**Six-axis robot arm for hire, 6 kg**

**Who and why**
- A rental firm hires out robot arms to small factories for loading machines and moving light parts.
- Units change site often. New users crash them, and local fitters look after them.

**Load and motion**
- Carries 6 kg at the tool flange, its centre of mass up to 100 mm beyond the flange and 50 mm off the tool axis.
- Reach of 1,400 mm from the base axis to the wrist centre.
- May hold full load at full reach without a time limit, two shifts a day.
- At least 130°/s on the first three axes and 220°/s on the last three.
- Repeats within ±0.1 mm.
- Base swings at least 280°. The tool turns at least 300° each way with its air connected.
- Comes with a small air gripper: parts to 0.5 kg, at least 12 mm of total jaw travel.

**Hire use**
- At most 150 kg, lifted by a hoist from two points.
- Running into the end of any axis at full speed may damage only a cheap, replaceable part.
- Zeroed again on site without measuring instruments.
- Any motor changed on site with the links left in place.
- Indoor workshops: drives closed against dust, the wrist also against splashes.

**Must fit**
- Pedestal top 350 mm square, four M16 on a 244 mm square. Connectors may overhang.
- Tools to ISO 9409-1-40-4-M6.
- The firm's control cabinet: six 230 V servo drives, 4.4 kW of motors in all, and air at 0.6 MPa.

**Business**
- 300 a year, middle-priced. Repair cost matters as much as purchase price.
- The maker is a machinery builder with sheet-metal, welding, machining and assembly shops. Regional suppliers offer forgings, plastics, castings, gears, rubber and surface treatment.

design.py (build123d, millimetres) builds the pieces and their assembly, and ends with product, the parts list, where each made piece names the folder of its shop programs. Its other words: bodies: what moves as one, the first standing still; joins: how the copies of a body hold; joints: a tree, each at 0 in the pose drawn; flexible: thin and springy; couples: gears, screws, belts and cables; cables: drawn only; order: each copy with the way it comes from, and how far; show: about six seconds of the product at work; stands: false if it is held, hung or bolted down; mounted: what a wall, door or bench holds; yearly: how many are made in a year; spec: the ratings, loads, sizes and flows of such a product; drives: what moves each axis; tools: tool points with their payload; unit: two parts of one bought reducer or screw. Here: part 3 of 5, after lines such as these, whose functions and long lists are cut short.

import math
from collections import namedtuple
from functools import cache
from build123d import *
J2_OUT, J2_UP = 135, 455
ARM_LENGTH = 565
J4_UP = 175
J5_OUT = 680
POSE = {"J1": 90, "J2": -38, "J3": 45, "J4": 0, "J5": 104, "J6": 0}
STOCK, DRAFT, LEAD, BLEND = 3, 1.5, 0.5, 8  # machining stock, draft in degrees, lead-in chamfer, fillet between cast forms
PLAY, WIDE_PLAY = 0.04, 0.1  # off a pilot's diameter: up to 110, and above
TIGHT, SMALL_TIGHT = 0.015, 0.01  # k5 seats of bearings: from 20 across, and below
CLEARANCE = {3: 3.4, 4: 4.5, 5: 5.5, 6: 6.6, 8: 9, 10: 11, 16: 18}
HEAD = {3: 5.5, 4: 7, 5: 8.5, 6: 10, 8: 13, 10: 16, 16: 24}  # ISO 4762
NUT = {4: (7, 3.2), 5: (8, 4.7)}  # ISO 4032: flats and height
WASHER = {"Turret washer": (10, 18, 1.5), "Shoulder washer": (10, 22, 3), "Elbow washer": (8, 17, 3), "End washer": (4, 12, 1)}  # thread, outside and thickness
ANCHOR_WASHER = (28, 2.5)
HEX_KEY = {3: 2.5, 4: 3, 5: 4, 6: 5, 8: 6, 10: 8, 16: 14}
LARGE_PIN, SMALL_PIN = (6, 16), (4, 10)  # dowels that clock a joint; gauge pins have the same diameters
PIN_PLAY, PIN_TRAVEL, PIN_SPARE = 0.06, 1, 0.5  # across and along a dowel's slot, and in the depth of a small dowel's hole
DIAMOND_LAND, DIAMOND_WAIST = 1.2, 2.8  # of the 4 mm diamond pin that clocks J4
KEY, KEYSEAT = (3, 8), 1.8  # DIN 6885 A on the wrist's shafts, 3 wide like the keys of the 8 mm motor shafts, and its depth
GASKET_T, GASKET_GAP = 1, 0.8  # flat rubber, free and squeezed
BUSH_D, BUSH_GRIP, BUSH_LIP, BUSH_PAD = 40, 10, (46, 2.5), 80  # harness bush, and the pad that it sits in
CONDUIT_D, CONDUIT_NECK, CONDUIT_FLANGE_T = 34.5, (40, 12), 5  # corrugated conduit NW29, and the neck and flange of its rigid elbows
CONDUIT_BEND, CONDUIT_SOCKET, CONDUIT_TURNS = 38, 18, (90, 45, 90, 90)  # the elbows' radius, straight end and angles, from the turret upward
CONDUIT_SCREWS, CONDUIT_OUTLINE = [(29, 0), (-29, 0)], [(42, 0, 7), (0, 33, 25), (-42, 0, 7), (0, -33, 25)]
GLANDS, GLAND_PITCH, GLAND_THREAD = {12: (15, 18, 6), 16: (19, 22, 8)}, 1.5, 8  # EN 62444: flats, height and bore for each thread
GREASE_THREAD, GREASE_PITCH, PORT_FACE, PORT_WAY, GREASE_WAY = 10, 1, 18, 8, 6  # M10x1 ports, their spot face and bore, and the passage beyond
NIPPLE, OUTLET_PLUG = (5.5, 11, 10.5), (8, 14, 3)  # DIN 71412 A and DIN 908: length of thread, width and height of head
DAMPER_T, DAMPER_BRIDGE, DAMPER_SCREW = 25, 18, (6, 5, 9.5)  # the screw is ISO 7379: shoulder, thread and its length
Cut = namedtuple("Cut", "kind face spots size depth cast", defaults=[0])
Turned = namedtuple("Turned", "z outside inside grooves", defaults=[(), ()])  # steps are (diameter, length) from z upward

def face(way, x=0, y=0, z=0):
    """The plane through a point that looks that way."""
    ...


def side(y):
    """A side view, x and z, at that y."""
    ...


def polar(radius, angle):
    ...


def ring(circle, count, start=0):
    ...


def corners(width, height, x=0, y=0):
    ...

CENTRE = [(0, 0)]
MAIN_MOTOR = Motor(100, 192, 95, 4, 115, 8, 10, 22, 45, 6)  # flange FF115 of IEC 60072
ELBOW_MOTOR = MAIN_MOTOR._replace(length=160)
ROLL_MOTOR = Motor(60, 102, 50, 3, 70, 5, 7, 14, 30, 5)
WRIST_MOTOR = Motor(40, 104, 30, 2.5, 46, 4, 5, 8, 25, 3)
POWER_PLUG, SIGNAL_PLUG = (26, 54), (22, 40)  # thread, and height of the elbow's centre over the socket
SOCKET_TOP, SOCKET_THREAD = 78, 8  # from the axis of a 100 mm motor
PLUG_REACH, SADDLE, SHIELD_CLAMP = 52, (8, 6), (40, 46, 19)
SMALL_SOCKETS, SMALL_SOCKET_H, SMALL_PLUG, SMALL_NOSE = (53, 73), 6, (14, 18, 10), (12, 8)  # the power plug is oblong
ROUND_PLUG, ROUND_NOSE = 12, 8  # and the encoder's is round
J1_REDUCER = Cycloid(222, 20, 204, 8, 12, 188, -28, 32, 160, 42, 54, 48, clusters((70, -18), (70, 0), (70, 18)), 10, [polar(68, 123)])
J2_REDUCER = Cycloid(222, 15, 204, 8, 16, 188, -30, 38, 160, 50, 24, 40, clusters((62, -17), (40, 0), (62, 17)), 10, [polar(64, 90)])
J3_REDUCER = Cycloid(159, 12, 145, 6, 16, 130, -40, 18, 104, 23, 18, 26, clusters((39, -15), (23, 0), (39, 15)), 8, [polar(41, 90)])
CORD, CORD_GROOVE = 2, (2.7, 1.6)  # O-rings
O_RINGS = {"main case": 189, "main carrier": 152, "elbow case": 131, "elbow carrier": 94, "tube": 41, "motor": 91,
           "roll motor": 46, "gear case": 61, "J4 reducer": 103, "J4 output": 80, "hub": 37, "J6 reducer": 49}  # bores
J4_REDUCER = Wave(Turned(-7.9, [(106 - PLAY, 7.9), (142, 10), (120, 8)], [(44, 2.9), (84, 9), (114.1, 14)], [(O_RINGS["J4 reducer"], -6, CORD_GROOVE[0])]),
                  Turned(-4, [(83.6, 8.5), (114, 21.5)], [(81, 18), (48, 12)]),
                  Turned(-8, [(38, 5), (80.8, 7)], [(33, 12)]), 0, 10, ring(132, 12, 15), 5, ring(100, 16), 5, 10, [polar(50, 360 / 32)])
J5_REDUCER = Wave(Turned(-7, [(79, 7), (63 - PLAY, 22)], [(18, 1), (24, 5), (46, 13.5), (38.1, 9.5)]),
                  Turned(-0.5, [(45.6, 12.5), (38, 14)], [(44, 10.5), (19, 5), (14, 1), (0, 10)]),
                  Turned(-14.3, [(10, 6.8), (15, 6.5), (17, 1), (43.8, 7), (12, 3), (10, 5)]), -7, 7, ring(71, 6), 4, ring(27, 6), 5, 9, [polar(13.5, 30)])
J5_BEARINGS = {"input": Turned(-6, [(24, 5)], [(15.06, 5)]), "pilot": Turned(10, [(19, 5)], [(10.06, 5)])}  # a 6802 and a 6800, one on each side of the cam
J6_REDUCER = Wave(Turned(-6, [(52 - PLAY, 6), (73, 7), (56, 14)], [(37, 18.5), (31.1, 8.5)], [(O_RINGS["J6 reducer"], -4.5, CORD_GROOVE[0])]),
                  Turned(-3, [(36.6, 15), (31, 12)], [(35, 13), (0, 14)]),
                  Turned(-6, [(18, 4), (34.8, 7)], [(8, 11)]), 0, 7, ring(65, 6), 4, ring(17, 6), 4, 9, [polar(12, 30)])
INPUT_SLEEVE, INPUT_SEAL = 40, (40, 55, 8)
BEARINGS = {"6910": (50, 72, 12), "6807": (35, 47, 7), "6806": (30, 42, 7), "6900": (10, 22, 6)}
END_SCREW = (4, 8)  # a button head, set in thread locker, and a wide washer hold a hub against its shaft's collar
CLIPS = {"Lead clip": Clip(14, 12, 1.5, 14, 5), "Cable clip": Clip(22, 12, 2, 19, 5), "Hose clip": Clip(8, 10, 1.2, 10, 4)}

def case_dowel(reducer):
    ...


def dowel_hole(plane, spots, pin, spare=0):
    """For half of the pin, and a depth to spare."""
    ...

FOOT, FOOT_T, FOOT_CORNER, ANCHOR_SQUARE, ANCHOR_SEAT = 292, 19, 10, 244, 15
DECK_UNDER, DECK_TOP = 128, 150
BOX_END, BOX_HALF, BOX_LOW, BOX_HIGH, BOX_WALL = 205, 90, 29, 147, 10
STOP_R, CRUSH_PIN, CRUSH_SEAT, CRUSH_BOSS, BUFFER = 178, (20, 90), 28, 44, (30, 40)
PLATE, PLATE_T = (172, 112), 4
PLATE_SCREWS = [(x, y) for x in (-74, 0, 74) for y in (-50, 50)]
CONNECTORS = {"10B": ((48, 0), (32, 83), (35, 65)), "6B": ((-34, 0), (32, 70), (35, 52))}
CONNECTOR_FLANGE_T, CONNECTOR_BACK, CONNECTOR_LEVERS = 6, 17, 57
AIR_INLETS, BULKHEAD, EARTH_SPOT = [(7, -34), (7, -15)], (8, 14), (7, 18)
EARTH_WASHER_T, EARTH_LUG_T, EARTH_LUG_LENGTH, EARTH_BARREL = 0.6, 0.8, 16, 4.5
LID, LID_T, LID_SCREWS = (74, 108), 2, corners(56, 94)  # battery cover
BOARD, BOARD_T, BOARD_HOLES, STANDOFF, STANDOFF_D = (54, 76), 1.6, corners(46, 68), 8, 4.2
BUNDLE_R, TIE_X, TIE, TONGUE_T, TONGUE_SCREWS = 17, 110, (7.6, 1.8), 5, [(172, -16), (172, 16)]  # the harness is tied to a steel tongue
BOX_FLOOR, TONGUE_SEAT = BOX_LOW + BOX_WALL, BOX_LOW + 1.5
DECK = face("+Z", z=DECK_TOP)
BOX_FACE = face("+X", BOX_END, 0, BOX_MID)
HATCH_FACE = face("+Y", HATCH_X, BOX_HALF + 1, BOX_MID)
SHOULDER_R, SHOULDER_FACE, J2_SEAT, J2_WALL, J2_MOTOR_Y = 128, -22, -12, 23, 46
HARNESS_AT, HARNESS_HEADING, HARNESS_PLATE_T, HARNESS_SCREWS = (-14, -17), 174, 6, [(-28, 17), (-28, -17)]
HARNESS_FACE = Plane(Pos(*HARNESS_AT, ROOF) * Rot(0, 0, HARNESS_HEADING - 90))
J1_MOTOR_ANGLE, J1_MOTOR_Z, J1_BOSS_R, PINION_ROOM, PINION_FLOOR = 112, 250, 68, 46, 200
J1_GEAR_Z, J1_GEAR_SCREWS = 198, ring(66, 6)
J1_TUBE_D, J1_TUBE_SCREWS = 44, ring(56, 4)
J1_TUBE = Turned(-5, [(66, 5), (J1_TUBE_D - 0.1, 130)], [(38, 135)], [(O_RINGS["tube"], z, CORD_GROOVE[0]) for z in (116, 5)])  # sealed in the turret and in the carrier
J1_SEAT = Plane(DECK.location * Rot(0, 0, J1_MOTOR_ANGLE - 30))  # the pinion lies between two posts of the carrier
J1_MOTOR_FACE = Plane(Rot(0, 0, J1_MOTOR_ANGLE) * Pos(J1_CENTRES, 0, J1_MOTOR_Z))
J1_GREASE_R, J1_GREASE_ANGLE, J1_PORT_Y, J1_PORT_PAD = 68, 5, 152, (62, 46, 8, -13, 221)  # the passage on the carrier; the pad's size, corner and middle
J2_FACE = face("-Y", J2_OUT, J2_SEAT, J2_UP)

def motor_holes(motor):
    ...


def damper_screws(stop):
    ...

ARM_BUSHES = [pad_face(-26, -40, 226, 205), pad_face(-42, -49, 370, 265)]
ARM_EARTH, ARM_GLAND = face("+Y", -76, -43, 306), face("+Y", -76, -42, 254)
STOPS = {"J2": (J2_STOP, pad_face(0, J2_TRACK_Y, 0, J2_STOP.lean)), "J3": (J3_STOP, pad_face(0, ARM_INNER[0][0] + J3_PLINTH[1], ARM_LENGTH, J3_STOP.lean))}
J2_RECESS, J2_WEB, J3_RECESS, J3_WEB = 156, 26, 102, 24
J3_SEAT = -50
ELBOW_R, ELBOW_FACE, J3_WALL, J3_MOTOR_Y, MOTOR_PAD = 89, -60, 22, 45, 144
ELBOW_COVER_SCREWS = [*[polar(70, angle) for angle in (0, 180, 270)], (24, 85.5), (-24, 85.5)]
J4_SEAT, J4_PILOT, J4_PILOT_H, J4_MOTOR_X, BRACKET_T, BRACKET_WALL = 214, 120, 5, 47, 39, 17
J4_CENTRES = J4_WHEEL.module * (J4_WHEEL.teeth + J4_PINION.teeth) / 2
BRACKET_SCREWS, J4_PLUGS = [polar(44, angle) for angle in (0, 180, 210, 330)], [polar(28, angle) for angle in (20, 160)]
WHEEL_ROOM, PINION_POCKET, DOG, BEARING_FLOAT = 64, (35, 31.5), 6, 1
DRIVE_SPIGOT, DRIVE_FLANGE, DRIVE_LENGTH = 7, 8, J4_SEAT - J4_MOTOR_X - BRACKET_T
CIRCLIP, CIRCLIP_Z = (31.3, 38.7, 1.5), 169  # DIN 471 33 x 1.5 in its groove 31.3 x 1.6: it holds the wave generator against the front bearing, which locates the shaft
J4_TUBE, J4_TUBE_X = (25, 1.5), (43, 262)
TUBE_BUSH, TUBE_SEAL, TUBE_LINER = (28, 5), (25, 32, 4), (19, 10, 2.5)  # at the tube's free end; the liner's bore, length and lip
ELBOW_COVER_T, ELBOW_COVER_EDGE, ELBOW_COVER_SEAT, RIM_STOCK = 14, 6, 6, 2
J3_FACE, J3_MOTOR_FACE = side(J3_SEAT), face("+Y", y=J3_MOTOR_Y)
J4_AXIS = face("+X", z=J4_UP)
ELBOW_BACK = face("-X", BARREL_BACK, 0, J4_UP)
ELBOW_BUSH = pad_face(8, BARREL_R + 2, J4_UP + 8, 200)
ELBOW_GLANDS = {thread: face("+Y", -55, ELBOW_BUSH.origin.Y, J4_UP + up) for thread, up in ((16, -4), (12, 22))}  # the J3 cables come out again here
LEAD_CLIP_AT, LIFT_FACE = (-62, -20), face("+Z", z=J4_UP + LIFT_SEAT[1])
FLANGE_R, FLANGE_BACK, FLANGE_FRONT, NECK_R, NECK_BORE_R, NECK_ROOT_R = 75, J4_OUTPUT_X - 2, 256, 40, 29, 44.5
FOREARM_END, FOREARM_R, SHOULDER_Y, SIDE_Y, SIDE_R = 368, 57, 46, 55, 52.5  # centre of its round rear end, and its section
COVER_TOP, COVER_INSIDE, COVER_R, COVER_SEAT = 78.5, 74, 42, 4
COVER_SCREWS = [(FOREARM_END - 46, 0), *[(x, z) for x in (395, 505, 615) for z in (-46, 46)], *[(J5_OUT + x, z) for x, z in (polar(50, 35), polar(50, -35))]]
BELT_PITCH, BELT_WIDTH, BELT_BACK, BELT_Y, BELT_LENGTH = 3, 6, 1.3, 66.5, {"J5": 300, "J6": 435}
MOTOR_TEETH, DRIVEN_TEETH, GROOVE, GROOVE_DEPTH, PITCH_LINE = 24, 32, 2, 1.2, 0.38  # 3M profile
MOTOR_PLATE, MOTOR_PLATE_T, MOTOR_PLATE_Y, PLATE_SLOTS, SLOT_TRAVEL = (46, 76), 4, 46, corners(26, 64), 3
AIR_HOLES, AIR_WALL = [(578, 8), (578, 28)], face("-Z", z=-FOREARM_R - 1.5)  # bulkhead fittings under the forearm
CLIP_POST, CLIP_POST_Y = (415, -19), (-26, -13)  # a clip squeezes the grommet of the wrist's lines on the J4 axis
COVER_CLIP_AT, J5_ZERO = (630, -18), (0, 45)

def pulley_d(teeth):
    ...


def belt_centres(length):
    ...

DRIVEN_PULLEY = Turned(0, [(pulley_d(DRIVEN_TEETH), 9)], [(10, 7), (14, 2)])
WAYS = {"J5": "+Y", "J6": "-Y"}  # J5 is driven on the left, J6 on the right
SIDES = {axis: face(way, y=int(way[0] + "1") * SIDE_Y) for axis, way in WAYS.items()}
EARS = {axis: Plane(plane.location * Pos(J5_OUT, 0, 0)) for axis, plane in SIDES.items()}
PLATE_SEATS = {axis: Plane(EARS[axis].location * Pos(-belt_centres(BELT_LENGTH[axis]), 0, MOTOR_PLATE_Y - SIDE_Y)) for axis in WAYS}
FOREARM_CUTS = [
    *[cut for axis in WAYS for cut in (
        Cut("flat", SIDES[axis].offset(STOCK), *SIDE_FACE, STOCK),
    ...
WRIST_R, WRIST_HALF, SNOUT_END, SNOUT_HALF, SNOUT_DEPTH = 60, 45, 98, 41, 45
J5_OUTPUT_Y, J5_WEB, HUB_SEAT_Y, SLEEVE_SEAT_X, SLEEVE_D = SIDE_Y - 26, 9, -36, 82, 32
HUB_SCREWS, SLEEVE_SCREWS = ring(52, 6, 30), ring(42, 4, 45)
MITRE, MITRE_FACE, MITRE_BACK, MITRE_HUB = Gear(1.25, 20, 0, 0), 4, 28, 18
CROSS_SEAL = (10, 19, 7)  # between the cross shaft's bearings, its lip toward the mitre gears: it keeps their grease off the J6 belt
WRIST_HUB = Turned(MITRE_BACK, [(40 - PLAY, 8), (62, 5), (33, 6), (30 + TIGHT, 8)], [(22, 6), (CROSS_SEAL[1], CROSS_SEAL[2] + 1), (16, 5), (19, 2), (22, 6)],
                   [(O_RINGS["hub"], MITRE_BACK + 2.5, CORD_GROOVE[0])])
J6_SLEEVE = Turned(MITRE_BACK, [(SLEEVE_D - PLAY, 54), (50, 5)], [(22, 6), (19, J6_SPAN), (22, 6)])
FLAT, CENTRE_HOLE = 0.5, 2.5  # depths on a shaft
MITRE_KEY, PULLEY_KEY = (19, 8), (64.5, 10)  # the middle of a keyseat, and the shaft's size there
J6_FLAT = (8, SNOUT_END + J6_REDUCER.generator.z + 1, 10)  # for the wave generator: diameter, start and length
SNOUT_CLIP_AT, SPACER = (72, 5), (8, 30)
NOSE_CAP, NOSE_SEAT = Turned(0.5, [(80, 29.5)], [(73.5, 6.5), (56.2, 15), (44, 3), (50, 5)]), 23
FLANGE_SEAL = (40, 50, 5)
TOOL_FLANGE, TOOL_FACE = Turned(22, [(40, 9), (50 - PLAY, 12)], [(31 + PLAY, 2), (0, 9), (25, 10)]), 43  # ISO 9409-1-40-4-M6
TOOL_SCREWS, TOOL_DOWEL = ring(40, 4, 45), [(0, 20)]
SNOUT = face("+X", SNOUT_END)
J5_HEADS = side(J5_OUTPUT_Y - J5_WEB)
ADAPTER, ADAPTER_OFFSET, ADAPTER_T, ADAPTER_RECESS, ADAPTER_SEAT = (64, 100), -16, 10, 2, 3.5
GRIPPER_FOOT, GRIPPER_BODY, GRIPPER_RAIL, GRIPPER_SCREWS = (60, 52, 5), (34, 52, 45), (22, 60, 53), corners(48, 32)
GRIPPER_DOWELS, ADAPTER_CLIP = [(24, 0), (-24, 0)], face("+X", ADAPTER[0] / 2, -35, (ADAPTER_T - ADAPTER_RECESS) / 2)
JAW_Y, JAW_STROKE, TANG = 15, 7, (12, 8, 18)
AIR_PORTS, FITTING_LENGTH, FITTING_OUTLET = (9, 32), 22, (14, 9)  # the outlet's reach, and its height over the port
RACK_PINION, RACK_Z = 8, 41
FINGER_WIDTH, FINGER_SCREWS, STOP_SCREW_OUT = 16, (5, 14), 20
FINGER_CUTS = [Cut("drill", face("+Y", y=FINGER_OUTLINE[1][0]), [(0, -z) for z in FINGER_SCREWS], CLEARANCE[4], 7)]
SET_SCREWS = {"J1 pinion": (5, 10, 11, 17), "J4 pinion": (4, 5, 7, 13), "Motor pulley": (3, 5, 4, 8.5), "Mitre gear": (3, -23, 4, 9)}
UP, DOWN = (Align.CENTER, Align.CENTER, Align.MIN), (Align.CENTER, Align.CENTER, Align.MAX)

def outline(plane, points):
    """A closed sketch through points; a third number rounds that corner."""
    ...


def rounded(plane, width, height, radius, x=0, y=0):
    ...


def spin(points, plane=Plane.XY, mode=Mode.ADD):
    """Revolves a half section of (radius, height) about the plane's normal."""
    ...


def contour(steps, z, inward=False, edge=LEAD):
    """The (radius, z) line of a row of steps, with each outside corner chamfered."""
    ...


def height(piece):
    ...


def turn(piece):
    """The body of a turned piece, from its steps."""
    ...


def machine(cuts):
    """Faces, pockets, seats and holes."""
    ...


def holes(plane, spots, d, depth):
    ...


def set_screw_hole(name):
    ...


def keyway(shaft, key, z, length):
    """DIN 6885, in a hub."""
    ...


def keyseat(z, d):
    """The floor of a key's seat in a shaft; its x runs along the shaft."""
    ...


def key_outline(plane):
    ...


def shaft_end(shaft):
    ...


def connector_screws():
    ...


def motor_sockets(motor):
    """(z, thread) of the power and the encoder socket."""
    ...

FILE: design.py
def angled_plug(thread, rise):
    """A keyed circular plug with a coupling nut; z = 0 is the top of its socket, and the cable leaves along x."""
    r, bend = thread / 2, thread / 2 + 5
    with BuildPart() as plug:
        spin([(r, -SOCKET_THREAD), (r + 3, -SOCKET_THREAD), (r + 3, 10), (r, 12), (r, rise - bend), (0, rise - bend), (0, 0), (r, 0)])
        with BuildSketch(Plane.XY.offset(rise - bend)):
            Circle(r)
        revolve(axis=Axis((bend, 0, rise - bend), (0, 1, 0)), revolution_arc=90)
        spin([(0, bend), (r, bend), (r, bend + 6), (r + 1.5, bend + 6), (r + 1.5, PLUG_REACH - 16), (r - 5, PLUG_REACH - 14), (r - 5, PLUG_REACH), (0, PLUG_REACH)], face("+X", z=rise))
        saddle = face("+Z", PLUG_REACH - SADDLE[0] / 2, 0, rise)  # the cable's clamp, with a screw in each ear
        extrude(rounded(saddle, SADDLE[0] - 1, thread + 2, 2), SADDLE[1] / 2, both=True)
        with Locations(saddle), Locations((0, r - 2.5), (0, 2.5 - r)):
            Cylinder(HEAD[3] / 2, SADDLE[1] / 2 + 2, align=UP)
    return plug.part


def make_power_plug():
    return angled_plug(*POWER_PLUG)


def make_encoder_plug():
    return angled_plug(*SIGNAL_PLUG)


def make_shield_clamp():
    d, length, grip = SHIELD_CLAMP
    with BuildPart() as clamp:
        turn(Turned(0, [(d - 6, 14), (d, length - 20), (d - 10, 6)], [(POWER_PLUG[0] + 3, grip), (9, length - grip)]))
    return clamp.part


def make_small_plug():
    with BuildPart() as plug:
        extrude(rounded(Plane.XY, SMALL_PLUG[1], SMALL_PLUG[0], 1), SMALL_PLUG[2])
        extrude(rounded(Plane.XY, SMALL_NOSE[0] + PLAY, SMALL_NOSE[1] + PLAY, 1), 1.5 - SMALL_SOCKET_H)
    return plug.part


def make_small_encoder_plug():
    with BuildPart() as plug:
        turn(Turned(1.5 - SMALL_SOCKET_H, [(ROUND_NOSE + SMALL_TIGHT, SMALL_SOCKET_H - 1.5), (ROUND_PLUG, SMALL_PLUG[2])]))
    return plug.part


# ================================================================ bought reducers: z points to the output
def o_ring_groove(bore, z, way):
    width, depth = CORD_GROOVE
    r = (bore + CORD - width) / 2
    spin([(r, z), (r + width, z), (r + width, z + way * depth), (r, z + way * depth)], mode=Mode.SUBTRACT)


def seals_of(reducer):
    size = "elbow" if reducer is J3_REDUCER else "main"
    return O_RINGS[size + " case"], O_RINGS[size + " carrier"]


def cycloid_case(reducer):
    r, pins = reducer.carrier / 2, reducer.back + 10
    with BuildPart() as case:
        turn(Turned(reducer.back, [(reducer.pilot - WIDE_PLAY, -reducer.back), (reducer.flange, reducer.flange_t), (reducer.pilot - 4, reducer.nose - reducer.flange_t)],
                    [(2 * r + 14, pins - reducer.back), (2 * r + 12, reducer.nose - 10 - pins), (2 * r + 14, 10)]))
        o_ring_groove(seals_of(reducer)[0], 0, 1)
        holes(Plane.XY.offset(reducer.flange_t), ring(reducer.circle, reducer.count), CLEARANCE[reducer.screw], reducer.flange_t)
        holes(Plane.XY.offset(reducer.flange_t), case_dowel(reducer), LARGE_PIN[0], reducer.flange_t)
    return case.part


def cycloid_bearing(reducer):
    with BuildPart() as bearing:
        turn(Turned(0, [(reducer.carrier + 14, 10)], [(reducer.carrier, 10)]))
    return bearing.part


def carrier_posts(reducer, z, grow=0):
    r = reducer.carrier / 2
    post = [(0.5 * r - grow, -0.1 * r - grow), (0.9 * r + grow, -0.4 * r - grow), (r + grow, 0), (0.9 * r + grow, 0.4 * r + grow), (0.5 * r - grow, 0.1 * r + grow)]
    return [outline(Plane(Rot(0, 0, angle) * Pos(0, 0, z)), post) for angle in (90, 210, 330)]


def cycloid_carrier(reducer):
    r, waist, hollow = reducer.carrier / 2 - WIDE_PLAY / 2, reducer.back + 10, reducer is J1_REDUCER
    top, cranks = Plane.XY.offset(reducer.top), ring(2 * reducer.crank, 3, 30)
    with BuildPart() as carrier:
        turn(Turned(reducer.back, [(2 * r, reducer.top - reducer.back)]))
        holes(Plane.XY.offset(waist + 20), CENTRE, reducer.carrier + 2, 20)
        for post in carrier_posts(reducer, waist, -0.1):
            extrude(post, 20)
        holes(top, CENTRE, reducer.sun + 2, reducer.top - waist)
        holes(Plane.XY.offset(waist + 20), CENTRE, J1_TUBE_D if reducer is not J3_REDUCER else reducer.sun + 2, 30)
        holes(top, cranks, 0.2 * reducer.carrier / 2, reducer.top - reducer.back - 2)
        holes(top, cranks, 2 * reducer.crank - reducer.sun + 2, 21)
        o_ring_groove(seals_of(reducer)[1], reducer.top, -1)
        machine([dowel_hole(top, reducer.dowel, LARGE_PIN)])
        if hollow:
            holes(top, CENTRE, 78, 5)
            holes(top, reducer.posts, CLEARANCE[reducer.tap], reducer.top - reducer.back)
            holes(face("-Z", z=reducer.back), J1_TUBE_SCREWS, 4, 9)
            holes(top, [polar(J1_GREASE_R, J1_GREASE_ANGLE)], GREASE_WAY, reducer.top - waist - 20)
        else:
            holes(top, reducer.posts, reducer.tap, 2 * reducer.tap + 2)
    return carrier.part


def cycloid_discs(reducer):
    """Two discs on three crankshafts, each with its spur gear."""
    waist, cranks, throw = reducer.back + 10, ring(2 * reducer.crank, 3, 30), 1.3
    with BuildPart() as discs:
        with Locations((throw, 0, waist + 0.5), (-throw, 0, waist + 10.5)):
            Cylinder(reducer.carrier / 2 + 4.5, 9, align=UP)
        for window in carrier_posts(reducer, waist, 1.5):
            extrude(window, 20, mode=Mode.SUBTRACT)
        holes(Plane.XY.offset(waist + 20), CENTRE, max(reducer.sun + 4, J1_TUBE_D * (reducer is not J3_REDUCER)), 20)
        with Locations(Plane.XY.offset(reducer.top - 13)), Locations(*cranks):
            Cylinder(0.1 * reducer.carrier / 2, reducer.top - reducer.back - 15, align=DOWN)
            Cylinder(reducer.crank - reducer.sun / 2 - 0.2, 7, align=DOWN)
    return discs.part


def input_gear(reducer, reach):
    """It sits on the motor's key and is held by a draw bolt; reach is from the case's seat to the motor's face."""
    start, end = MAIN_MOTOR.pilot_h + 1 - reach, reducer.top - 10
    with BuildPart() as gear:
        turn(Turned(start, [(INPUT_SLEEVE, 48), (reducer.sun - 3, end - start - 59), (reducer.sun, 11)], [(MAIN_MOTOR.shaft, 41), (CLEARANCE[8], end - start - 41)]))
        keyway(MAIN_MOTOR.shaft, MAIN_MOTOR.key, start, 41)
    return gear.part


def make_j1_reducer_case(): return cycloid_case(J1_REDUCER)
def make_j1_reducer_bearing(): return cycloid_bearing(J1_REDUCER)
def make_j1_reducer_carrier(): return cycloid_carrier(J1_REDUCER)
def make_j1_reducer_discs(): return cycloid_discs(J1_REDUCER)
def make_j2_reducer_case(): return cycloid_case(J2_REDUCER)
def make_j2_reducer_bearing(): return cycloid_bearing(J2_REDUCER)
def make_j2_reducer_carrier(): return cycloid_carrier(J2_REDUCER)
def make_j2_reducer_discs(): return cycloid_discs(J2_REDUCER)
def make_j2_input_gear(): return input_gear(J2_REDUCER, J2_MOTOR_Y - J2_SEAT)
def make_j3_reducer_case(): return cycloid_case(J3_REDUCER)
def make_j3_reducer_bearing(): return cycloid_bearing(J3_REDUCER)
def make_j3_reducer_carrier(): return cycloid_carrier(J3_REDUCER)
def make_j3_reducer_discs(): return cycloid_discs(J3_REDUCER)
def make_j3_input_gear(): return input_gear(J3_REDUCER, J3_MOTOR_Y - J3_SEAT)


def make_j1_input_gear():
    start, top = J1_REDUCER.back + 10.1, J1_GEAR_Z - DECK_TOP
    with BuildPart() as gear:
        turn(Turned(start, [(J1_REDUCER.sun + 1.9, 8), (J1_REDUCER.sun, top - start - 18.9), (76, 10.9), (52 - PLAY, 2.5)], [(46, top + 2.5 - start)]))
        holes(Plane.XY.offset(top), J1_GEAR_SCREWS, 5, 10.9)
    return gear.part


def wave_housing(reducer):
    with BuildPart() as housing:
        turn(reducer.housing)
        holes(Plane.XY.offset(reducer.flange_z + reducer.flange_t), reducer.holes, CLEARANCE[reducer.screw], reducer.flange_t)
    return housing.part


def output_face(reducer):
    return reducer.output.z + height(reducer.output)


def wave_output(reducer):
    with BuildPart() as output:
        turn(reducer.output)
        holes(Plane.XY.offset(output_face(reducer)), reducer.taps, reducer.tap, reducer.tap_depth)
        machine([dowel_hole(Plane.XY.offset(output_face(reducer)), reducer.dowel, SMALL_PIN)])
    return output.part


def make_j4_reducer_housing(): return wave_housing(J4_REDUCER)
def make_j5_reducer_housing(): return wave_housing(J5_REDUCER)
def make_j5_flexspline(): return wave_output(J5_REDUCER)
def make_j6_reducer_housing(): return wave_housing(J6_REDUCER)
def make_j6_flexspline(): return wave_output(J6_REDUCER)


def make_j4_flexspline():
    with BuildPart() as output:
        add(wave_output(J4_REDUCER))
        o_ring_groove(O_RINGS["J4 output"], output_face(J4_REDUCER), -1)  # the forearm closes the reducer's grease room here
    return output.part


def make_j4_wave_generator():
    steps = J4_REDUCER.generator
    with BuildPart() as generator:
        turn(steps)
        with Locations(Plane.XY.offset(steps.z + height(steps))), PolarLocations(16.5, 2):
            Box(5, DOG, DOG, align=DOWN)
    return generator.part


def make_j5_wave_generator():
    steps = J5_REDUCER.generator
    with BuildPart() as generator:
        turn(steps)
        with Locations((PULLEY_KEY[1] / 2 - KEYSEAT + KEY[0] / 2, 0, steps.z + LEAD)):  # its key
            Box(KEY[0], KEY[0] - 0.02, 6, align=UP)
        holes(face("-Z", z=steps.z), CENTRE, *END_SCREW)
    return generator.part


def j5_bearing(name):
    with BuildPart() as bearing:
        turn(J5_BEARINGS[name])
    return bearing.part


def make_j5_input_bearing(): return j5_bearing("input")
def make_j5_pilot_bearing(): return j5_bearing("pilot")


def make_j6_wave_generator():
    steps = J6_REDUCER.generator
    with BuildPart() as generator:
        turn(steps)
        with Locations((J6_FLAT[0] / 2 - FLAT + 1.02, 0, steps.z + 1)):  # its bore is a D
            Box(2, 6, height(steps) - 2, align=UP)
    return generator.part


# ================================================================ other bought parts
def make_mitre_gear():
    """A stock gear; its apex is the origin."""
    r, m, step = MITRE.module * MITRE.teeth / 2, MITRE.module, 360 / MITRE.teeth
    tip, toe = (r + 0.7 * m, 0.7 * m - r), 1 - MITRE_FACE / r
    flank = [(0.84 * r, 0.48 * m), (r, 0.84 * m), (1.2 * r, 1.68 * m)]
    gap = flank + [(x, -y) for x, y in flank[::-1]]
    with BuildPart() as gear:
        spin([(4, -MITRE_BACK), (6.5, -MITRE_BACK), (6.5, 0.5 - MITRE_BACK), (MITRE_HUB / 2, 1 - MITRE_BACK), (MITRE_HUB / 2, -r - 2.5), (r - 1.5, -r - 1.5), tip,
              (toe * tip[0], toe * tip[1]), (toe * r - 1.2, -toe * r - 1.2), (4, -toe * r - 1.2)])
        for k in range(MITRE.teeth):
            loft([outline(Plane(Rot(0, 0, (k + 0.5) * step) * Pos(0, 0, -size * r)), [(size * x, size * y) for x, y in gap]) for size in (0.6, 1.16)], ruled=True, mode=Mode.SUBTRACT)
        keyway(MITRE_KEY[1], KEY[0], -MITRE_BACK, MITRE_BACK)
        set_screw_hole("Mitre gear")
    return gear.part


def belt(axis):
    """The driven pulley's axis is the origin."""
    centres, big, small = belt_centres(BELT_LENGTH[axis]), pulley_d(DRIVEN_TEETH) / 2, pulley_d(MOTOR_TEETH) / 2
    angle = math.degrees(math.acos((small - big) / centres))
    with BuildPart() as band:
        for back, mode in ((BELT_BACK, Mode.ADD), (0, Mode.SUBTRACT)):
            with BuildSketch():
                with BuildLine():
                    front = CenterArc((0, 0), big + back, -angle, 2 * angle)
                    rear = CenterArc((-centres, 0), small + back, angle, 360 - 2 * angle)
                    Line(front @ 1, rear @ 0)
                    Line(rear @ 1, front @ 0)
                make_face()
            extrude(amount=BELT_WIDTH / 2, both=True, mode=mode)
    return band.part


def make_j5_belt(): return belt("J5")
def make_j6_belt(): return belt("J6")


def bearing_ring(name, inner):
    bore, outside, width = BEARINGS[name]
    section, pitch = (outside - bore) / 2, (outside + bore) / 4
    low, high = (bore / 2, pitch - 0.2 * section) if inner else (pitch + 0.2 * section, outside / 2)
    with BuildPart() as bearing:
        spin([(low, 0), (high, 0), (high, width), (low, width)])
        with Locations((0, 0, width / 2)):
            if inner:
                with PolarLocations(pitch, int(1.8 * math.pi * pitch / section)):
                    Sphere(0.3 * section)
            else:
                Torus(pitch, 0.3 * section + 0.03, mode=Mode.SUBTRACT)
    return bearing.part


def make_bearing_6910_inner(): return bearing_ring("6910", True)
def make_bearing_6910_outer(): return bearing_ring("6910", False)
def make_bearing_6807_inner(): return bearing_ring("6807", True)
def make_bearing_6807_outer(): return bearing_ring("6807", False)
def make_bearing_6806_inner(): return bearing_ring("6806", True)
def make_bearing_6806_outer(): return bearing_ring("6806", False)
def make_bearing_6900_inner(): return bearing_ring("6900", True)
def make_bearing_6900_outer(): return bearing_ring("6900", False)


def lip_seal(bore, outside, width):
    r, rim = bore / 2, outside / 2 + 0.1  # DIN 3760 press allowance
    with BuildPart() as seal:
        spin([(r + 1, width), (rim, width), (rim, 0), (rim - 1.2, 0), (rim - 1.2, width - 1.2), (r + 2, width - 1.2), (r + 1.2, 0.5), (r - 0.2, 1.2), (r - 0.2, 1.8)])
    return seal.part


def make_input_seal(): return lip_seal(*INPUT_SEAL)
def make_flange_seal(): return lip_seal(*FLANGE_SEAL)
def make_tube_seal(): return lip_seal(*TUBE_SEAL)
def make_cross_seal(): return lip_seal(*CROSS_SEAL)


@cache
def make_o_ring(name):
    with BuildPart() as o_ring:
        Torus((O_RINGS[name] + CORD) / 2, CORD / 2)
    return o_ring.part


def grommet(d, lines, hands=(1,)):
    """A slit rubber plug with a hole that grips each of these lines."""
    with BuildPart() as plug:
        turn(Turned(-BUSH_GRIP, [(d + 0.4, BUSH_GRIP), (d + BUSH_LIP[0] - BUSH_D, BUSH_LIP[1])]))
        for size, (x, y) in map(LINES.get, lines):
            holes(Plane.XY.offset(BUSH_LIP[1]), [(x, hand * y) for hand in hands], size, BUSH_GRIP + BUSH_LIP[1])
    return plug.part


def make_harness_bush():  # it serves either way round; a hole that is spare takes a blind plug
    return grommet(BUSH_D, [line for line in LINES if line[:2] not in ("J1", "J2")], (1, -1))


def make_j1_grommet():
    return grommet(J1_TUBE.inside[0][0], LINES)


def make_wrist_grommet():
    return grommet(CLIPS["Cable clip"].bore, [line for line in LINES if line.startswith(("air", "J5", "J6"))])


def round_bend(angle, onward=0):
    """The plane across a conduit's elbow, that far round its bend, which turns toward y."""
    return Plane(Pos(0, CONDUIT_BEND, CONDUIT_NECK[1]) * Rot(-angle, 0, 0) * Pos(0, -CONDUIT_BEND, onward))


def conduit_elbow(angle):  # its socket locks in the conduit's corrugations and its flange presses the bush's lip
    neck, tall = CONDUIT_NECK
    with BuildPart() as elbow:
        extrude(outline(Plane.XY, CONDUIT_OUTLINE), CONDUIT_FLANGE_T)
        for d, mode in ((neck, Mode.ADD), (CONDUIT_D + 0.1, Mode.SUBTRACT)):
            Cylinder(d / 2, tall, align=UP, mode=mode)
            with BuildSketch(round_bend(0)):
                Circle(d / 2)
            revolve(axis=Axis((0, CONDUIT_BEND, tall), (-1, 0, 0)), revolution_arc=angle, mode=mode)
            with Locations(round_bend(angle)):
                Cylinder(d / 2, CONDUIT_SOCKET, align=UP, mode=mode)
        holes(face("-Z"), CENTRE, BUSH_LIP[0] + 0.5, BUSH_LIP[1] - 0.3)
        holes(Plane.XY.offset(CONDUIT_FLANGE_T), CONDUIT_SCREWS, CLEARANCE[5], CONDUIT_FLANGE_T)
    return elbow.part


def make_conduit_elbow(): return conduit_elbow(90)
def make_conduit_half_elbow(): return conduit_elbow(45)


def gland(thread):  # its cap closes a rubber insert on the cable
    flats, tall, bore = GLANDS[thread]
    with BuildPart() as body:
        with BuildSketch():
            RegularPolygon(flats / 2, 6, major_radius=False)
        extrude(amount=4)
        spin([(0, -GLAND_THREAD), (thread / 2, -GLAND_THREAD), (thread / 2, 7), (flats / 2, 7), (flats / 2, tall, 3), (0, tall)])
        holes(Plane.XY.offset(tall), CENTRE, bore, tall + GLAND_THREAD)
    return body.part


def make_small_gland(): return gland(12)
def make_large_gland(): return gland(16)


def make_grease_nipple():  # DIN 71412 A
    (length, flats, tall), r = NIPPLE, GREASE_THREAD / 2
    with BuildPart() as nipple:
        with BuildSketch():
            RegularPolygon(flats / 2, 6, major_radius=False)
        extrude(amount=3)
        spin([(0, -length), (r, -length), (r, 3), (2.4, 4.5), (2.4, 6), (3.25, 7), (3.25, 8), (2, tall), (0, tall)])
        holes(Plane.XY.offset(tall), CENTRE, 2, tall + length)
    return nipple.part


def make_outlet_plug():  # DIN 908
    length, head, tall = OUTLET_PLUG
    with BuildPart() as plug:
        turn(Turned(-length, [(GREASE_THREAD, length), (head, tall)]))
        with BuildSketch(Plane.XY.offset(tall)):
            RegularPolygon(2.5, 6, major_radius=False)
        extrude(amount=-5, mode=Mode.SUBTRACT)
    return plug.part


def clip_loop(name):
    """The middle of a clip's loop, which runs along x; its screw is the z axis."""
    clip = CLIPS[name]
    return 0, clip.reach, clip.bore / 2 + clip.band


def p_clip(name):
    clip, loop = CLIPS[name], face("+X", *clip_loop(name))
    with BuildPart() as part:
        extrude(rounded(Plane.XY, clip.width, clip.reach + clip.width / 2, 1, 0, clip.reach / 2 - clip.width / 4), clip.band)
        spin(corners(clip.band - 0.1, clip.width, (clip.bore + clip.band - 0.1) / 2), loop)
        holes(Plane.XY.offset(clip.band), CENTRE, CLEARANCE[clip.screw], clip.band)
    return part.part


def make_lead_clip(): return p_clip("Lead clip")
def make_cable_clip(): return p_clip("Cable clip")
def make_hose_clip(): return p_clip("Hose clip")


def make_spacer():
    with BuildPart() as spacer:
        turn(Turned(0, [SPACER], [(CLEARANCE[4], SPACER[1])]))
    return spacer.part


def make_tube_liner():  # its mouth is rounded
    (bore, length, lip), (d, wall) = TUBE_LINER, J4_TUBE
    with BuildPart() as liner:
        seat = d / 2 - wall + 0.04
        spin([(bore / 2, -length, 0.7), (seat, -length), (seat, 0), (d / 2 - 0.1, 0), (d / 2 - 0.1, lip, 0.8), (bore / 2, lip, 2)])
    return liner.part


def make_circlip():
    bore, outside, thickness = CIRCLIP
    with BuildPart() as clip:
        spin(corners((outside - bore) / 2, thickness, (outside + bore) / 4, thickness / 2))
        with Locations((0, outside / 2, 0)):
            Box(3, outside / 2, thickness, align=UP, mode=Mode.SUBTRACT)
    return clip.part


def make_key():
    with BuildPart() as key:
        extrude(key_outline(Plane.XY), KEY[0])
    return key.part


def make_tube_bush():
    with BuildPart() as bush:
        turn(Turned(0, [(TUBE_BUSH[0] + 0.08, TUBE_BUSH[1])], [(J4_TUBE[0] + 0.2, TUBE_BUSH[1])]))
    return bush.part


def make_cable_tie():  # drawn tight round the tongue and the bundle
    (width, thickness), top = TIE, TONGUE_T + 2 * BUNDLE_R
    with BuildPart() as tie:
        for grow, mode in ((thickness, Mode.ADD), (0, Mode.SUBTRACT)):
            r = BUNDLE_R + grow
            extrude(outline(Plane.YZ, [(-r, -grow), (r, -grow), (r, top + grow, r - 0.5), (-r, top + grow, r - 0.5)]), width / 2, both=True, mode=mode)
        with Locations((0, 0, -thickness)):
            Box(width + 4, 10, 6, align=DOWN)
    return tie.part


def make_buffer():  # a ring that is stretched onto its pin
    with BuildPart() as sleeve:
        turn(Turned(0, [BUFFER], [(CRUSH_PIN[0] - 0.4, BUFFER[1])]))
    return sleeve.part


def connector(size):  # a bulkhead housing with its insert and its two locking levers
    _, (width, length), window = CONNECTORS[size]
    with BuildPart() as housing:
        extrude(rounded(Plane.XY, width + 11, length + 10, 3), CONNECTOR_FLANGE_T)
        extrude(rounded(Plane.XY, width + 10, length - 10, 5), 27)
        extrude(rounded(Plane.XY, window[0] - 1, window[1] - 1, 2), -CONNECTOR_BACK)
        for way in (-1, 1):
            extrude(rounded(Plane.XY.offset(12), CONNECTOR_LEVERS, 12, 2, 0, way * (length / 2 - 16)), 12)
        extrude(rounded(Plane.XY.offset(14), window[0] - 1, window[1] - 1, 3), 13, mode=Mode.SUBTRACT)
        holes(Plane.XY.offset(CONNECTOR_FLANGE_T), corners(width, length), CLEARANCE[4], CONNECTOR_FLANGE_T)
    return housing.part


def make_connector(): return connector("10B")
def make_signal_connector(): return connector("6B")


def make_air_bulkhead():
    back, front = BULKHEAD
    with BuildPart() as fitting:
        with BuildSketch():
            RegularPolygon(8, 6)
        extrude(amount=5)
        turn(Turned(-back, [(10, back + 5), (8, front - 11), (10, 6)]))
        holes(Plane.XY.offset(front), CENTRE, 2.5, front + back)
    return fitting.part


def make_air_fitting():
    """A throttle with a swivelling side outlet."""
    reach, level = FITTING_OUTLET
    with BuildPart() as fitting:
        with BuildSketch():
            RegularPolygon(5, 6)
        extrude(amount=3)
        turn(Turned(-5, [(5, 8), (10, 11), (4, 4), (7, FITTING_LENGTH - 18)]))
        spin([(0, 0), (4.5, 0), (4.5, reach), (0, reach)], face("+X", z=level))
        holes(face("+X", reach, 0, level), CENTRE, 2.5, reach)
        holes(face("-Z", z=-5), CENTRE, 2, level + 6.5)
    return fitting.part


def make_gripper_body():
    with BuildPart() as body:
        for width, depth, top in (GRIPPER_FOOT, GRIPPER_BODY, GRIPPER_RAIL):
            extrude(rounded(Plane.XY, width, depth, 2), top)
        for way in (-1, 1):
            with Locations((0, way * (JAW_Y + 2 - JAW_STROKE / 2), GRIPPER_BODY[2])):
                Box(16.1, 14 + JAW_STROKE, 4.1, align=UP, mode=Mode.SUBTRACT)
                Box(TANG[0] + 0.1, 14 + JAW_STROKE, 10, align=UP, mode=Mode.SUBTRACT)
        with Locations((0, 0, GRIPPER_BODY[2])):
            Box(RACK_PINION + 8, 48, GRIPPER_BODY[2] - RACK_Z + 0.1, align=DOWN, mode=Mode.SUBTRACT)
        holes(Plane.XY.offset(RACK_Z), CENTRE, 4.05, 6.1)
        holes(Plane.XY.offset(GRIPPER_FOOT[2]), GRIPPER_SCREWS, CLEARANCE[5], GRIPPER_FOOT[2])
        holes(Plane.XY.offset(GRIPPER_FOOT[2]), GRIPPER_DOWELS[:1], SMALL_PIN[0], GRIPPER_FOOT[2])
        machine([Cut("slot", Plane.XY.offset(GRIPPER_FOOT[2]), GRIPPER_DOWELS[1:], SMALL_PIN[0] + PIN_PLAY, GRIPPER_FOOT[2])])  # one dowel in a hole, one in a slot
        holes(face("+Y", y=GRIPPER_RAIL[1] / 2), [(0, -z) for z in AIR_PORTS], 5, 6)
    return body.part


def make_gripper_jaw():
    with BuildPart() as jaw:
        with Locations((0, JAW_Y + 2, GRIPPER_BODY[2] + 0.05)):
            Box(16, 14, 4, align=UP)
        with Locations((0, JAW_Y, GRIPPER_BODY[2] + 1)):
            Box(TANG[0], TANG[1], GRIPPER_RAIL[2] + TANG[2] - GRIPPER_BODY[2] - 1, align=UP)
        with Locations((RACK_PINION / 2 + 1.85, JAW_Y - 5, RACK_Z)):  # its rack
            Box(3.5, 24, GRIPPER_BODY[2] - RACK_Z - 0.1, align=UP)
        with Locations((RACK_PINION / 2 + 1.85, JAW_Y + 2, GRIPPER_BODY[2] - 1)):
            Box(3.5, 8, 2, align=UP)
        holes(face("+Y", y=JAW_Y + TANG[1] / 2), [(0, -GRIPPER_RAIL[2] - z) for z in FINGER_SCREWS], 4, TANG[1])
    return jaw.part


def make_gripper_pinion():
    with BuildPart() as pinion:
        turn(Turned(RACK_Z - 6, [(4, 6), (RACK_PINION, GRIPPER_BODY[2] - RACK_Z - 0.1)]))
    return pinion.part


def hex_nut(d):
    """ISO 4032."""
    with BuildPart() as nut:
        with BuildSketch():
            RegularPolygon(NUT[d][0] / 2, 6, major_radius=False)
            Circle(d / 2, mode=Mode.SUBTRACT)
        extrude(amount=NUT[d][1])
    return nut.part


def make_lock_nut(): return hex_nut(4)
def make_earth_nut(): return hex_nut(5)


def make_earth_washer():  # DIN 6798 for M5, drawn flat
    with BuildPart() as washer:
        Cylinder(5, EARTH_WASHER_T, align=UP)
        Hole(5.3 / 2)
    return washer.part


def make_earth_lug():  # DIN 46234 for M5
    with BuildPart() as lug:
        Cylinder(5, EARTH_LUG_T, align=UP)
        extrude(outline(Plane.XY, corners(3, EARTH_LUG_LENGTH - 5, 0, (EARTH_LUG_LENGTH - 5) / 2)), EARTH_LUG_T)
        spin([(1.5, 0), (EARTH_BARREL / 2, 0), (EARTH_BARREL / 2, -7), (0, -7), (0, -6), (1.5, -6)], face("+Y", 0, EARTH_LUG_LENGTH, EARTH_BARREL / 2 + 0.2))
        holes(Plane.XY.offset(EARTH_LUG_T), CENTRE, 5.3, EARTH_LUG_T)
    return lug.part


@cache
def make_screw(d, length):
    """ISO 4762."""
    r, head, edge = d / 2, HEAD[d] / 2, d / 10
    with BuildPart() as screw:
        spin([(0, -length), (r - edge, -length), (r, edge - length), (r, 0), (head, 0), (head, d - edge), (head - edge, d), (0, d)])
        with BuildSketch(Plane.XY.offset(d)):
            RegularPolygon(HEX_KEY[d] / 2, 6, major_radius=False)
        extrude(amount=-0.55 * d, mode=Mode.SUBTRACT)
    return screw.part


@cache
def make_set_screw(d, length):
    """ISO 4026."""
    with BuildPart() as screw:
        spin([(0, -length), (0.38 * d, -length), (d / 2, 0.12 * d - length), (d / 2, 0), (0, 0)])
        with BuildSketch():
            RegularPolygon(d / 4, 6, major_radius=False)
        extrude(amount=-0.4 * length, mode=Mode.SUBTRACT)
    return screw.part


def make_end_screw():
    """ISO 7380."""
    (d, length), head, tall = END_SCREW, 7.6, 2.2
    with BuildPart() as screw:
        spin([(0, -length), (0.39 * d, -length), (d / 2, 0.12 * d - length), (d / 2, 0), (head / 2, 0), (head / 2, 0.35), (0.42 * head, 1.3, 2), (0.2 * head, tall), (0, tall)])
        with BuildSketch(Plane.XY.offset(tall)):
            RegularPolygon(1.25, 6, major_radius=False)
        extrude(amount=-1.3, mode=Mode.SUBTRACT)
    return screw.part


def make_damper_screw():
    """ISO 7379: its shoulder is tightened on the arm, so the damper bears no preload."""
    (shoulder_d, d, length), head, tall = DAMPER_SCREW, 10, 4.5
    with BuildPart() as screw:
        turn(Turned(-length, [(d, length), (shoulder_d, DAMPER_T), (head, tall)]))
        with BuildSketch(Plane.XY.offset(DAMPER_T + tall)):
            RegularPolygon(1.5, 6, major_radius=False)
        extrude(amount=-2.5, mode=Mode.SUBTRACT)
    return screw.part


@cache
def make_washer(name):
    d, outside, thickness = WASHER[name]
    with BuildPart() as washer:
        Cylinder(outside / 2, thickness, align=UP)
        Hole(0.535 * d)
    return washer.part


def make_anchor():
    """An M16 screw on its washer."""
    outside, thickness = ANCHOR_WASHER
    with BuildPart() as anchor:
        Cylinder(outside / 2, thickness, align=UP)
        with Locations((0, 0, thickness)):
            add(make_screw(16, ANCHOR_SEAT + thickness))  # it goes on into the floor, but is drawn only down to it
    return anchor.part

def make_standoff():
    with BuildPart() as standoff:
        spin([(1.5, 0), (STANDOFF_D / 2, 0), (STANDOFF_D / 2, STANDOFF), (1.5, STANDOFF)])
    return standoff.part


@cache
def make_dowel(d, length):
    """ISO 2338."""
    with BuildPart() as dowel:
        spin(contour([(d, length)], 0, edge=d / 10) + [(0, length), (0, 0)])
    return dowel.part


def make_diamond_pin():
    """Round in its shank, which is pressed; its head slips on two lands and is relieved along x."""
    d, length = SMALL_PIN
    with BuildPart() as pin:
        spin(contour([(d - PLAY, length / 2), (d, length / 2)], 0, edge=d / 10) + [(0, length), (0, 0)])
        for way in (-1, 1):
            relief = [(DIAMOND_WAIST / 2, 0), (DIAMOND_LAND / 2, d / 2), (d, d / 2), (d, -d / 2), (DIAMOND_LAND / 2, -d / 2)]
            extrude(outline(Plane.XY, [(way * x, y) for x, y in relief]), length / 2, mode=Mode.SUBTRACT)
    return pin.part


FLIP = Rot(180, 0, 0)


def on(frame, plane, z=0):
    return frame * plane.location * Pos(0, 0, z)


def over(frame, spots, z=0, turn_by=Location()):
    return [frame * Pos(x, y, z) * turn_by for x, y in spots]


BASE = Location()
TURRET = Rot(0, 0, 180 + POSE["J1"])
ARM = TURRET * Pos(J2_OUT, 0, J2_UP) * Rot(0, POSE["J2"], 0)
ELBOW = ARM * Pos(0, 0, ARM_LENGTH) * Rot(0, POSE["J3"], 0)
FOREARM = ELBOW * Pos(0, 0, J4_UP) * Rot(POSE["J4"], 0, 0)
FORK = FOREARM * Pos(J5_OUT, 0, 0)
WRIST = FORK * Rot(0, POSE["J5"], 0)
NOSE = on(WRIST, SNOUT)
TOOL = NOSE * Rot(0, 0, POSE["J6"])
ADAPTER_AT = TOOL * Pos(0, 0, TOOL_FACE)
GRIPPER = ADAPTER_AT * Pos(0, 0, ADAPTER_T)
JAWS = [GRIPPER, GRIPPER * Rot(0, 0, 180)]
FINGERS = [jaw * Pos(0, JAW_Y, GRIPPER_RAIL[2]) for jaw in JAWS]
FINGER_BACKS = [on(finger, FINGER_CUTS[0].face) for finger in FINGERS]
STOP_SPOT, FINGER_SPOT = FINGER_CUTS[0].spots
FITTINGS = over(on(GRIPPER, face("+Y", y=GRIPPER_RAIL[1] / 2)), [(0, -z) for z in AIR_PORTS])

J1_CASE, J1_CARRIER = on(BASE, DECK), on(TURRET, J1_SEAT)
J1_INPUT = on(TURRET, DECK) * Rot(0, 0, J1_MOTOR_ANGLE)
J1_GEAR, J1_TUBE_AT = J1_INPUT * Pos(0, 0, J1_GEAR_Z - DECK_TOP), J1_CARRIER * Pos(0, 0, J1_REDUCER.back)
J2_CASE, J2_CARRIER = on(TURRET, J2_FACE), on(ARM, side(J2_SEAT))
J3_CASE, J3_CARRIER = on(ELBOW, J3_FACE), on(ARM * Pos(0, 0, ARM_LENGTH), J3_FACE)
BRACKET = on(ELBOW, J4_AXIS, J4_MOTOR_X)
J4_SHAFT_AT = BRACKET * Pos(0, 0, BRACKET_WALL - BEARINGS["6807"][2])
J4_HOUSING, J4_CASE = BRACKET * Pos(0, 0, BRACKET_T), on(ELBOW, J4_AXIS, J4_SEAT + DRIVE_FLANGE)
J4_OUTPUT = on(FOREARM, face("+X"), J4_SEAT + DRIVE_FLANGE)
J5_CASE, J5_OUTPUT = on(FORK, side(SIDE_Y)), on(WRIST, side(SIDE_Y))
RIGHT_EAR, HUB = on(FORK, side(0)), on(WRIST, side(0))
SLEEVE = on(WRIST, face("+X"))
J6_MESH = Rot(0, 0, 180 / MITRE.teeth)
MITRES = [HUB * FLIP, SLEEVE * J6_MESH * FLIP]
PLATES = {axis: on(FOREARM, seat) for axis, seat in PLATE_SEATS.items()}
MOTORS = {"J1": on(TURRET, J1_MOTOR_FACE) * Rot(0, 0, 90) * FLIP, "J2": on(TURRET, face("-Y", J2_OUT, J2_MOTOR_Y, J2_UP)),
          "J3": on(ELBOW, side(J3_MOTOR_Y)) * Rot(0, 0, 180), "J4": BRACKET * Pos(0, -J4_CENTRES, 0),
          **{axis: plate * Rot(0, 0, 90) for axis, plate in PLATES.items()}}
MOTOR_OF = {"J1": MAIN_MOTOR, "J2": MAIN_MOTOR, "J3": ELBOW_MOTOR, "J4": ROLL_MOTOR, "J5": WRIST_MOTOR, "J6": WRIST_MOTOR}
ON_SHAFT = Pos(0, 0, 5)  # pinions and pulleys stand off the motor's face
MOTOR_PULLEYS = [MOTORS[axis] * ON_SHAFT for axis in WAYS]
DRIVEN_PULLEYS = [on(FOREARM, EARS["J5"], BELT_Y - SIDE_Y - 4), HUB * Pos(0, 0, BELT_Y - 4)]
CONDUIT_ENDS = [on(TURRET, HARNESS_FACE, HARNESS_PLATE_T), *[on(ARM, pad) for pad in ARM_BUSHES], on(ELBOW, ELBOW_BUSH)]
EARTH_GLAND, J3_GLANDS = on(ARM, ARM_GLAND), [on(ELBOW, pad) for pad in ELBOW_GLANDS.values()]
PANEL, HATCH_AT = on(BASE, BOX_FACE, GASKET_GAP), on(BASE, HATCH_FACE, GASKET_GAP)
EARTH_STUDS = [PANEL * Pos(*EARTH_SPOT) * FLIP, on(ARM, ARM_EARTH)]
EARTH_LUGS = [stud * Pos(0, 0, EARTH_WASHER_T) for stud in EARTH_STUDS]
BOARD_AT = HATCH_AT * Pos(0, 0, LID_T - STANDOFF) * FLIP
REAR_COVER = on(ELBOW, ELBOW_BACK)
SQUEEZED = CORD_GROOVE[1] - CORD / 2  # an O-ring's centre under its sealing face
GASKET_SET = GASKET_GAP - GASKET_T  # a gasket is drawn free, into the face that it lies on


def plug_at(axis, which):
    """0 is the power plug, 1 the encoder's."""
    motor = MOTOR_OF[axis]
    z, thread = motor_sockets(motor)[which]
    return on(MOTORS[axis], face("+Y", 0, SOCKET_TOP if thread else motor.frame / 2 + SMALL_SOCKET_H, z)) * Rot(0, 0, 180 * (axis == "J2"))


def main_bearings(case, reducer):
    return [case * Pos(0, 0, z) for z in (reducer.back, reducer.nose - 10)]


def motor_screws(axis):
    return over(MOTORS[axis], motor_holes(MOTOR_OF[axis]), -MOTOR_OF[axis].flange, FLIP)


def set_screw_at(name, hub, length):
    _, z, inner, _ = SET_SCREWS[name]
    return on(hub, face("-X", -inner - length, 0, z))


def in_groove(frame, piece, k=0):
    _, z, width = piece.grooves[k]
    return frame * Pos(0, 0, z + width / 2)


SHIELD = on(plug_at("J3", 0), face("+X", PLUG_REACH - SHIELD_CLAMP[2], 0, POWER_PLUG[1]))
BEARING_6807 = [J4_SHAFT_AT, J4_CASE * Pos(0, 0, -DRIVE_FLANGE - BEARINGS["6807"][2])]
BEARING_6900 = [frame * Pos(0, 0, z) for frame, holder in ((HUB, WRIST_HUB), (SLEEVE, J6_SLEEVE)) for z in (holder.z, holder.z + height(holder) - BEARINGS["6900"][2])]
KEYS = [on(shaft, keyseat(*seat)) for shaft, seat in ((HUB, MITRE_KEY), (HUB, PULLEY_KEY), (SLEEVE * J6_MESH, MITRE_KEY))]
END_WASHERS = [*[pulley * Pos(0, 0, DRIVEN_PULLEY.inside[0][1]) for pulley in DRIVEN_PULLEYS], on(NOSE * J6_MESH, shaft_end(J6_REDUCER.generator))]
AIR_OUTLETS = over(on(FOREARM, AIR_WALL), FOREARM_CUTS[-1].spots)
LEAD_CLIP = on(ELBOW, J3_MOTOR_FACE) * Pos(*LEAD_CLIP_AT) * Rot(0, 0, 90)
CABLE_CLIP = on(FOREARM, face("+Y", CLIP_POST[0], CLIP_POST_Y[1], CLIP_POST[1])) * Rot(0, 0, 180)
SNOUT_SPACER = on(WRIST, face("+Y", SNOUT_CLIP_AT[0], SNOUT_HALF, SNOUT_CLIP_AT[1]))
HOSE_CLIPS = [on(FOREARM, face("+Y", COVER_CLIP_AT[0], COVER_TOP, COVER_CLIP_AT[1])), SNOUT_SPACER * Pos(0, 0, SPACER[1]), on(ADAPTER_AT, ADAPTER_CLIP) * Rot(0, 0, -90)]
DAMPERS = {axis: on(ARM, seat) for axis, (_, seat) in STOPS.items()}
DAMPER_SCREWS = [place for axis, (stop, _) in STOPS.items() for place in over(DAMPERS[axis], damper_screws(stop))]
J1_STOP = Pos(STOP_R, 0, BOX_HIGH - CRUSH_SEAT)

# thread, length, body and places of each set of socket screws; all are grade 12.9 and set in thread locker
Screws = namedtuple("Screws", "d length body places")


def washer_set(name, body, places):
    return {name: Screws(WASHER[name][0], WASHER[name][2], body, places)}


WASHERS = {**washer_set("Turret washer", "turret", over(J1_CARRIER, J1_REDUCER.posts, J1_REDUCER.back, FLIP)),
           **washer_set("Shoulder washer", "arm", over(J2_CARRIER, J2_REDUCER.posts, J2_REDUCER.top + J2_WEB)),
           **washer_set("Elbow washer", "arm", over(J3_CARRIER, J3_REDUCER.posts, J3_REDUCER.top + J3_WEB))}


def on_washers(name, length):
    d, thickness, body, places = WASHERS[name]
    return Screws(d, length, body, [place * Pos(0, 0, thickness) for place in places])


SCREWS = {
    "Panel screw": Screws(5, 12, "base", over(PANEL, PLATE_SCREWS, PLATE_T)),
    "Connector screw": Screws(4, 10, "base", over(PANEL, connector_screws(), PLATE_T + CONNECTOR_FLANGE_T)),
    "Earth screw": Screws(5, 12, "base", over(PANEL, [EARTH_SPOT], PLATE_T)),
    "Tongue screw": Screws(5, 14, "base", over(BASE, TONGUE_SCREWS, TONGUE_SEAT, FLIP)),
    "Hatch screw": Screws(4, 10, "base", over(HATCH_AT, LID_SCREWS, LID_T)),
    "Board screw": Screws(3, 6, "base", over(BOARD_AT, BOARD_HOLES, BOARD_T)),
    "J1 case screw": Screws(8, 40, "base", over(J1_CASE, ring(J1_REDUCER.circle, J1_REDUCER.count), J1_REDUCER.flange_t)),
    "J1 gear screw": Screws(5, 25, "J1 input", over(J1_GEAR, J1_GEAR_SCREWS, 16)),
    "Turret screw": on_washers("Turret washer", 90),
    "J1 tube screw": Screws(4, 12, "turret", over(J1_TUBE_AT, J1_TUBE_SCREWS, J1_TUBE.z, FLIP)),
    "J1 motor screw": Screws(8, 25, "turret", motor_screws("J1")),
    "Harness plate screw": Screws(5, 16, "turret", over(CONDUIT_ENDS[0], HARNESS_SCREWS, 0)),
    "Turret conduit screw": Screws(5, 10, "turret", over(CONDUIT_ENDS[0], CONDUIT_SCREWS, CONDUIT_FLANGE_T)),
    "J2 case screw": Screws(8, 30, "turret", over(J2_CASE, ring(J2_REDUCER.circle, J2_REDUCER.count), J2_REDUCER.flange_t)),
    "J2 motor screw": Screws(8, 25, "turret", motor_screws("J2")),
    "J2 draw bolt": Screws(8, 70, "J2 rotor", over(J2_CASE, CENTRE, J2_REDUCER.top - 10)),  # its head is set in liquid gasket, which shuts the input gear's bore
    "Shoulder screw": on_washers("Shoulder washer", 45),
    "Elbow screw": on_washers("Elbow washer", 40),
    "Arm conduit screw": Screws(5, 14, "arm", [place for end in CONDUIT_ENDS[1:3] for place in over(end, CONDUIT_SCREWS, CONDUIT_FLANGE_T)]),
    "Arm earth screw": Screws(5, 10, "arm", over(EARTH_LUGS[1], CENTRE, EARTH_LUG_T)),
    "Elbow conduit screw": Screws(5, 14, "elbow", over(CONDUIT_ENDS[3], CONDUIT_SCREWS, CONDUIT_FLANGE_T)),
    "Lead clip screw": Screws(5, 12, "elbow", over(LEAD_CLIP, CENTRE, CLIPS["Lead clip"].band)),
    "J3 case screw": Screws(6, 25, "elbow", over(J3_CASE, ring(J3_REDUCER.circle, J3_REDUCER.count), J3_REDUCER.flange_t)),
    "J3 motor screw": Screws(8, 25, "elbow", motor_screws("J3")),
    "J3 draw bolt": Screws(8, 80, "J3 rotor", over(J3_CASE, CENTRE, J3_REDUCER.top - 10)),  # its head is set in liquid gasket too
    "J4 case screw": Screws(5, 30, "elbow", over(J4_CASE, J4_REDUCER.holes, J4_REDUCER.flange_t)),
    "Bracket screw": Screws(5, 50, "elbow", over(BRACKET, BRACKET_SCREWS, 0, FLIP)),
    "J4 motor screw": Screws(5, 14, "elbow", motor_screws("J4")),
    "Elbow cover screw": Screws(4, 14, "elbow", over(REAR_COVER, ELBOW_COVER_SCREWS, ELBOW_COVER_SEAT)),
    "Forearm screw": Screws(5, 16, "forearm", over(on(FOREARM, face("+X")), J4_REDUCER.taps, FLANGE_FRONT)),
    "J5 case screw": Screws(4, 14, "forearm", over(J5_CASE, J5_REDUCER.holes, J5_REDUCER.flange_z, FLIP)),
    "Carrier screw": Screws(4, 12, "forearm", over(RIGHT_EAR, J5_REDUCER.holes, SIDE_Y + 5)),
    "J5 motor screw": Screws(4, 10, "forearm", motor_screws("J5")),
    "J6 motor screw": Screws(4, 10, "forearm", motor_screws("J6")),
    "J5 plate screw": Screws(4, 10, "forearm", over(PLATES["J5"], PLATE_SLOTS, MOTOR_PLATE_T)),
    "J6 plate screw": Screws(4, 10, "forearm", over(PLATES["J6"], PLATE_SLOTS, MOTOR_PLATE_T)),
    "Left cover screw": Screws(4, 12, "forearm", over(on(FOREARM, SIDES["J5"]), COVER_SCREWS, COVER_SEAT)),
    "Right cover screw": Screws(4, 12, "forearm", over(on(FOREARM, SIDES["J6"]), COVER_SCREWS, COVER_SEAT)),
    "Cable clip screw": Screws(5, 12, "forearm", over(CABLE_CLIP, CENTRE, CLIPS["Cable clip"].band)),
    "Forearm clip screw": Screws(4, 6, "forearm", over(HOSE_CLIPS[0], CENTRE, CLIPS["Hose clip"].band)),
    "Wrist clip screw": Screws(4, 40, "wrist", over(HOSE_CLIPS[1], CENTRE, CLIPS["Hose clip"].band)),
    "Adapter clip screw": Screws(4, 8, "flange", over(HOSE_CLIPS[2], CENTRE, CLIPS["Hose clip"].band)),
    "Wrist screw": Screws(5, 16, "wrist", over(on(WRIST, J5_HEADS), J5_REDUCER.taps)),  # heads and the J5 output's face are set in liquid gasket, which keeps the mitre gears' grease in
    "Hub screw": Screws(4, 12, "wrist", over(HUB, HUB_SCREWS, 5 - HUB_SEAT_Y)),
    "Sleeve screw": Screws(3, 10, "wrist", over(SLEEVE, SLEEVE_SCREWS, SLEEVE_SEAT_X + 5)),
    "Nose screw": Screws(4, 30, "wrist", over(NOSE, J6_REDUCER.holes, NOSE_SEAT)),
    "Flange screw": Screws(4, 16, "flange", over(TOOL, J6_REDUCER.taps, TOOL_FACE - 10)),
    "Adapter screw": Screws(6, 10, "flange", over(ADAPTER_AT, TOOL_SCREWS, ADAPTER_SEAT)),
    "Gripper screw": Screws(5, 14, "flange", over(GRIPPER, GRIPPER_SCREWS, GRIPPER_FOOT[2])),
    "Front finger screw": Screws(4, 12, "front jaw", over(FINGER_BACKS[0], [FINGER_SPOT])),
    "Front stop screw": Screws(4, 35, "front jaw", over(FINGER_BACKS[0], [STOP_SPOT], STOP_SCREW_OUT)),
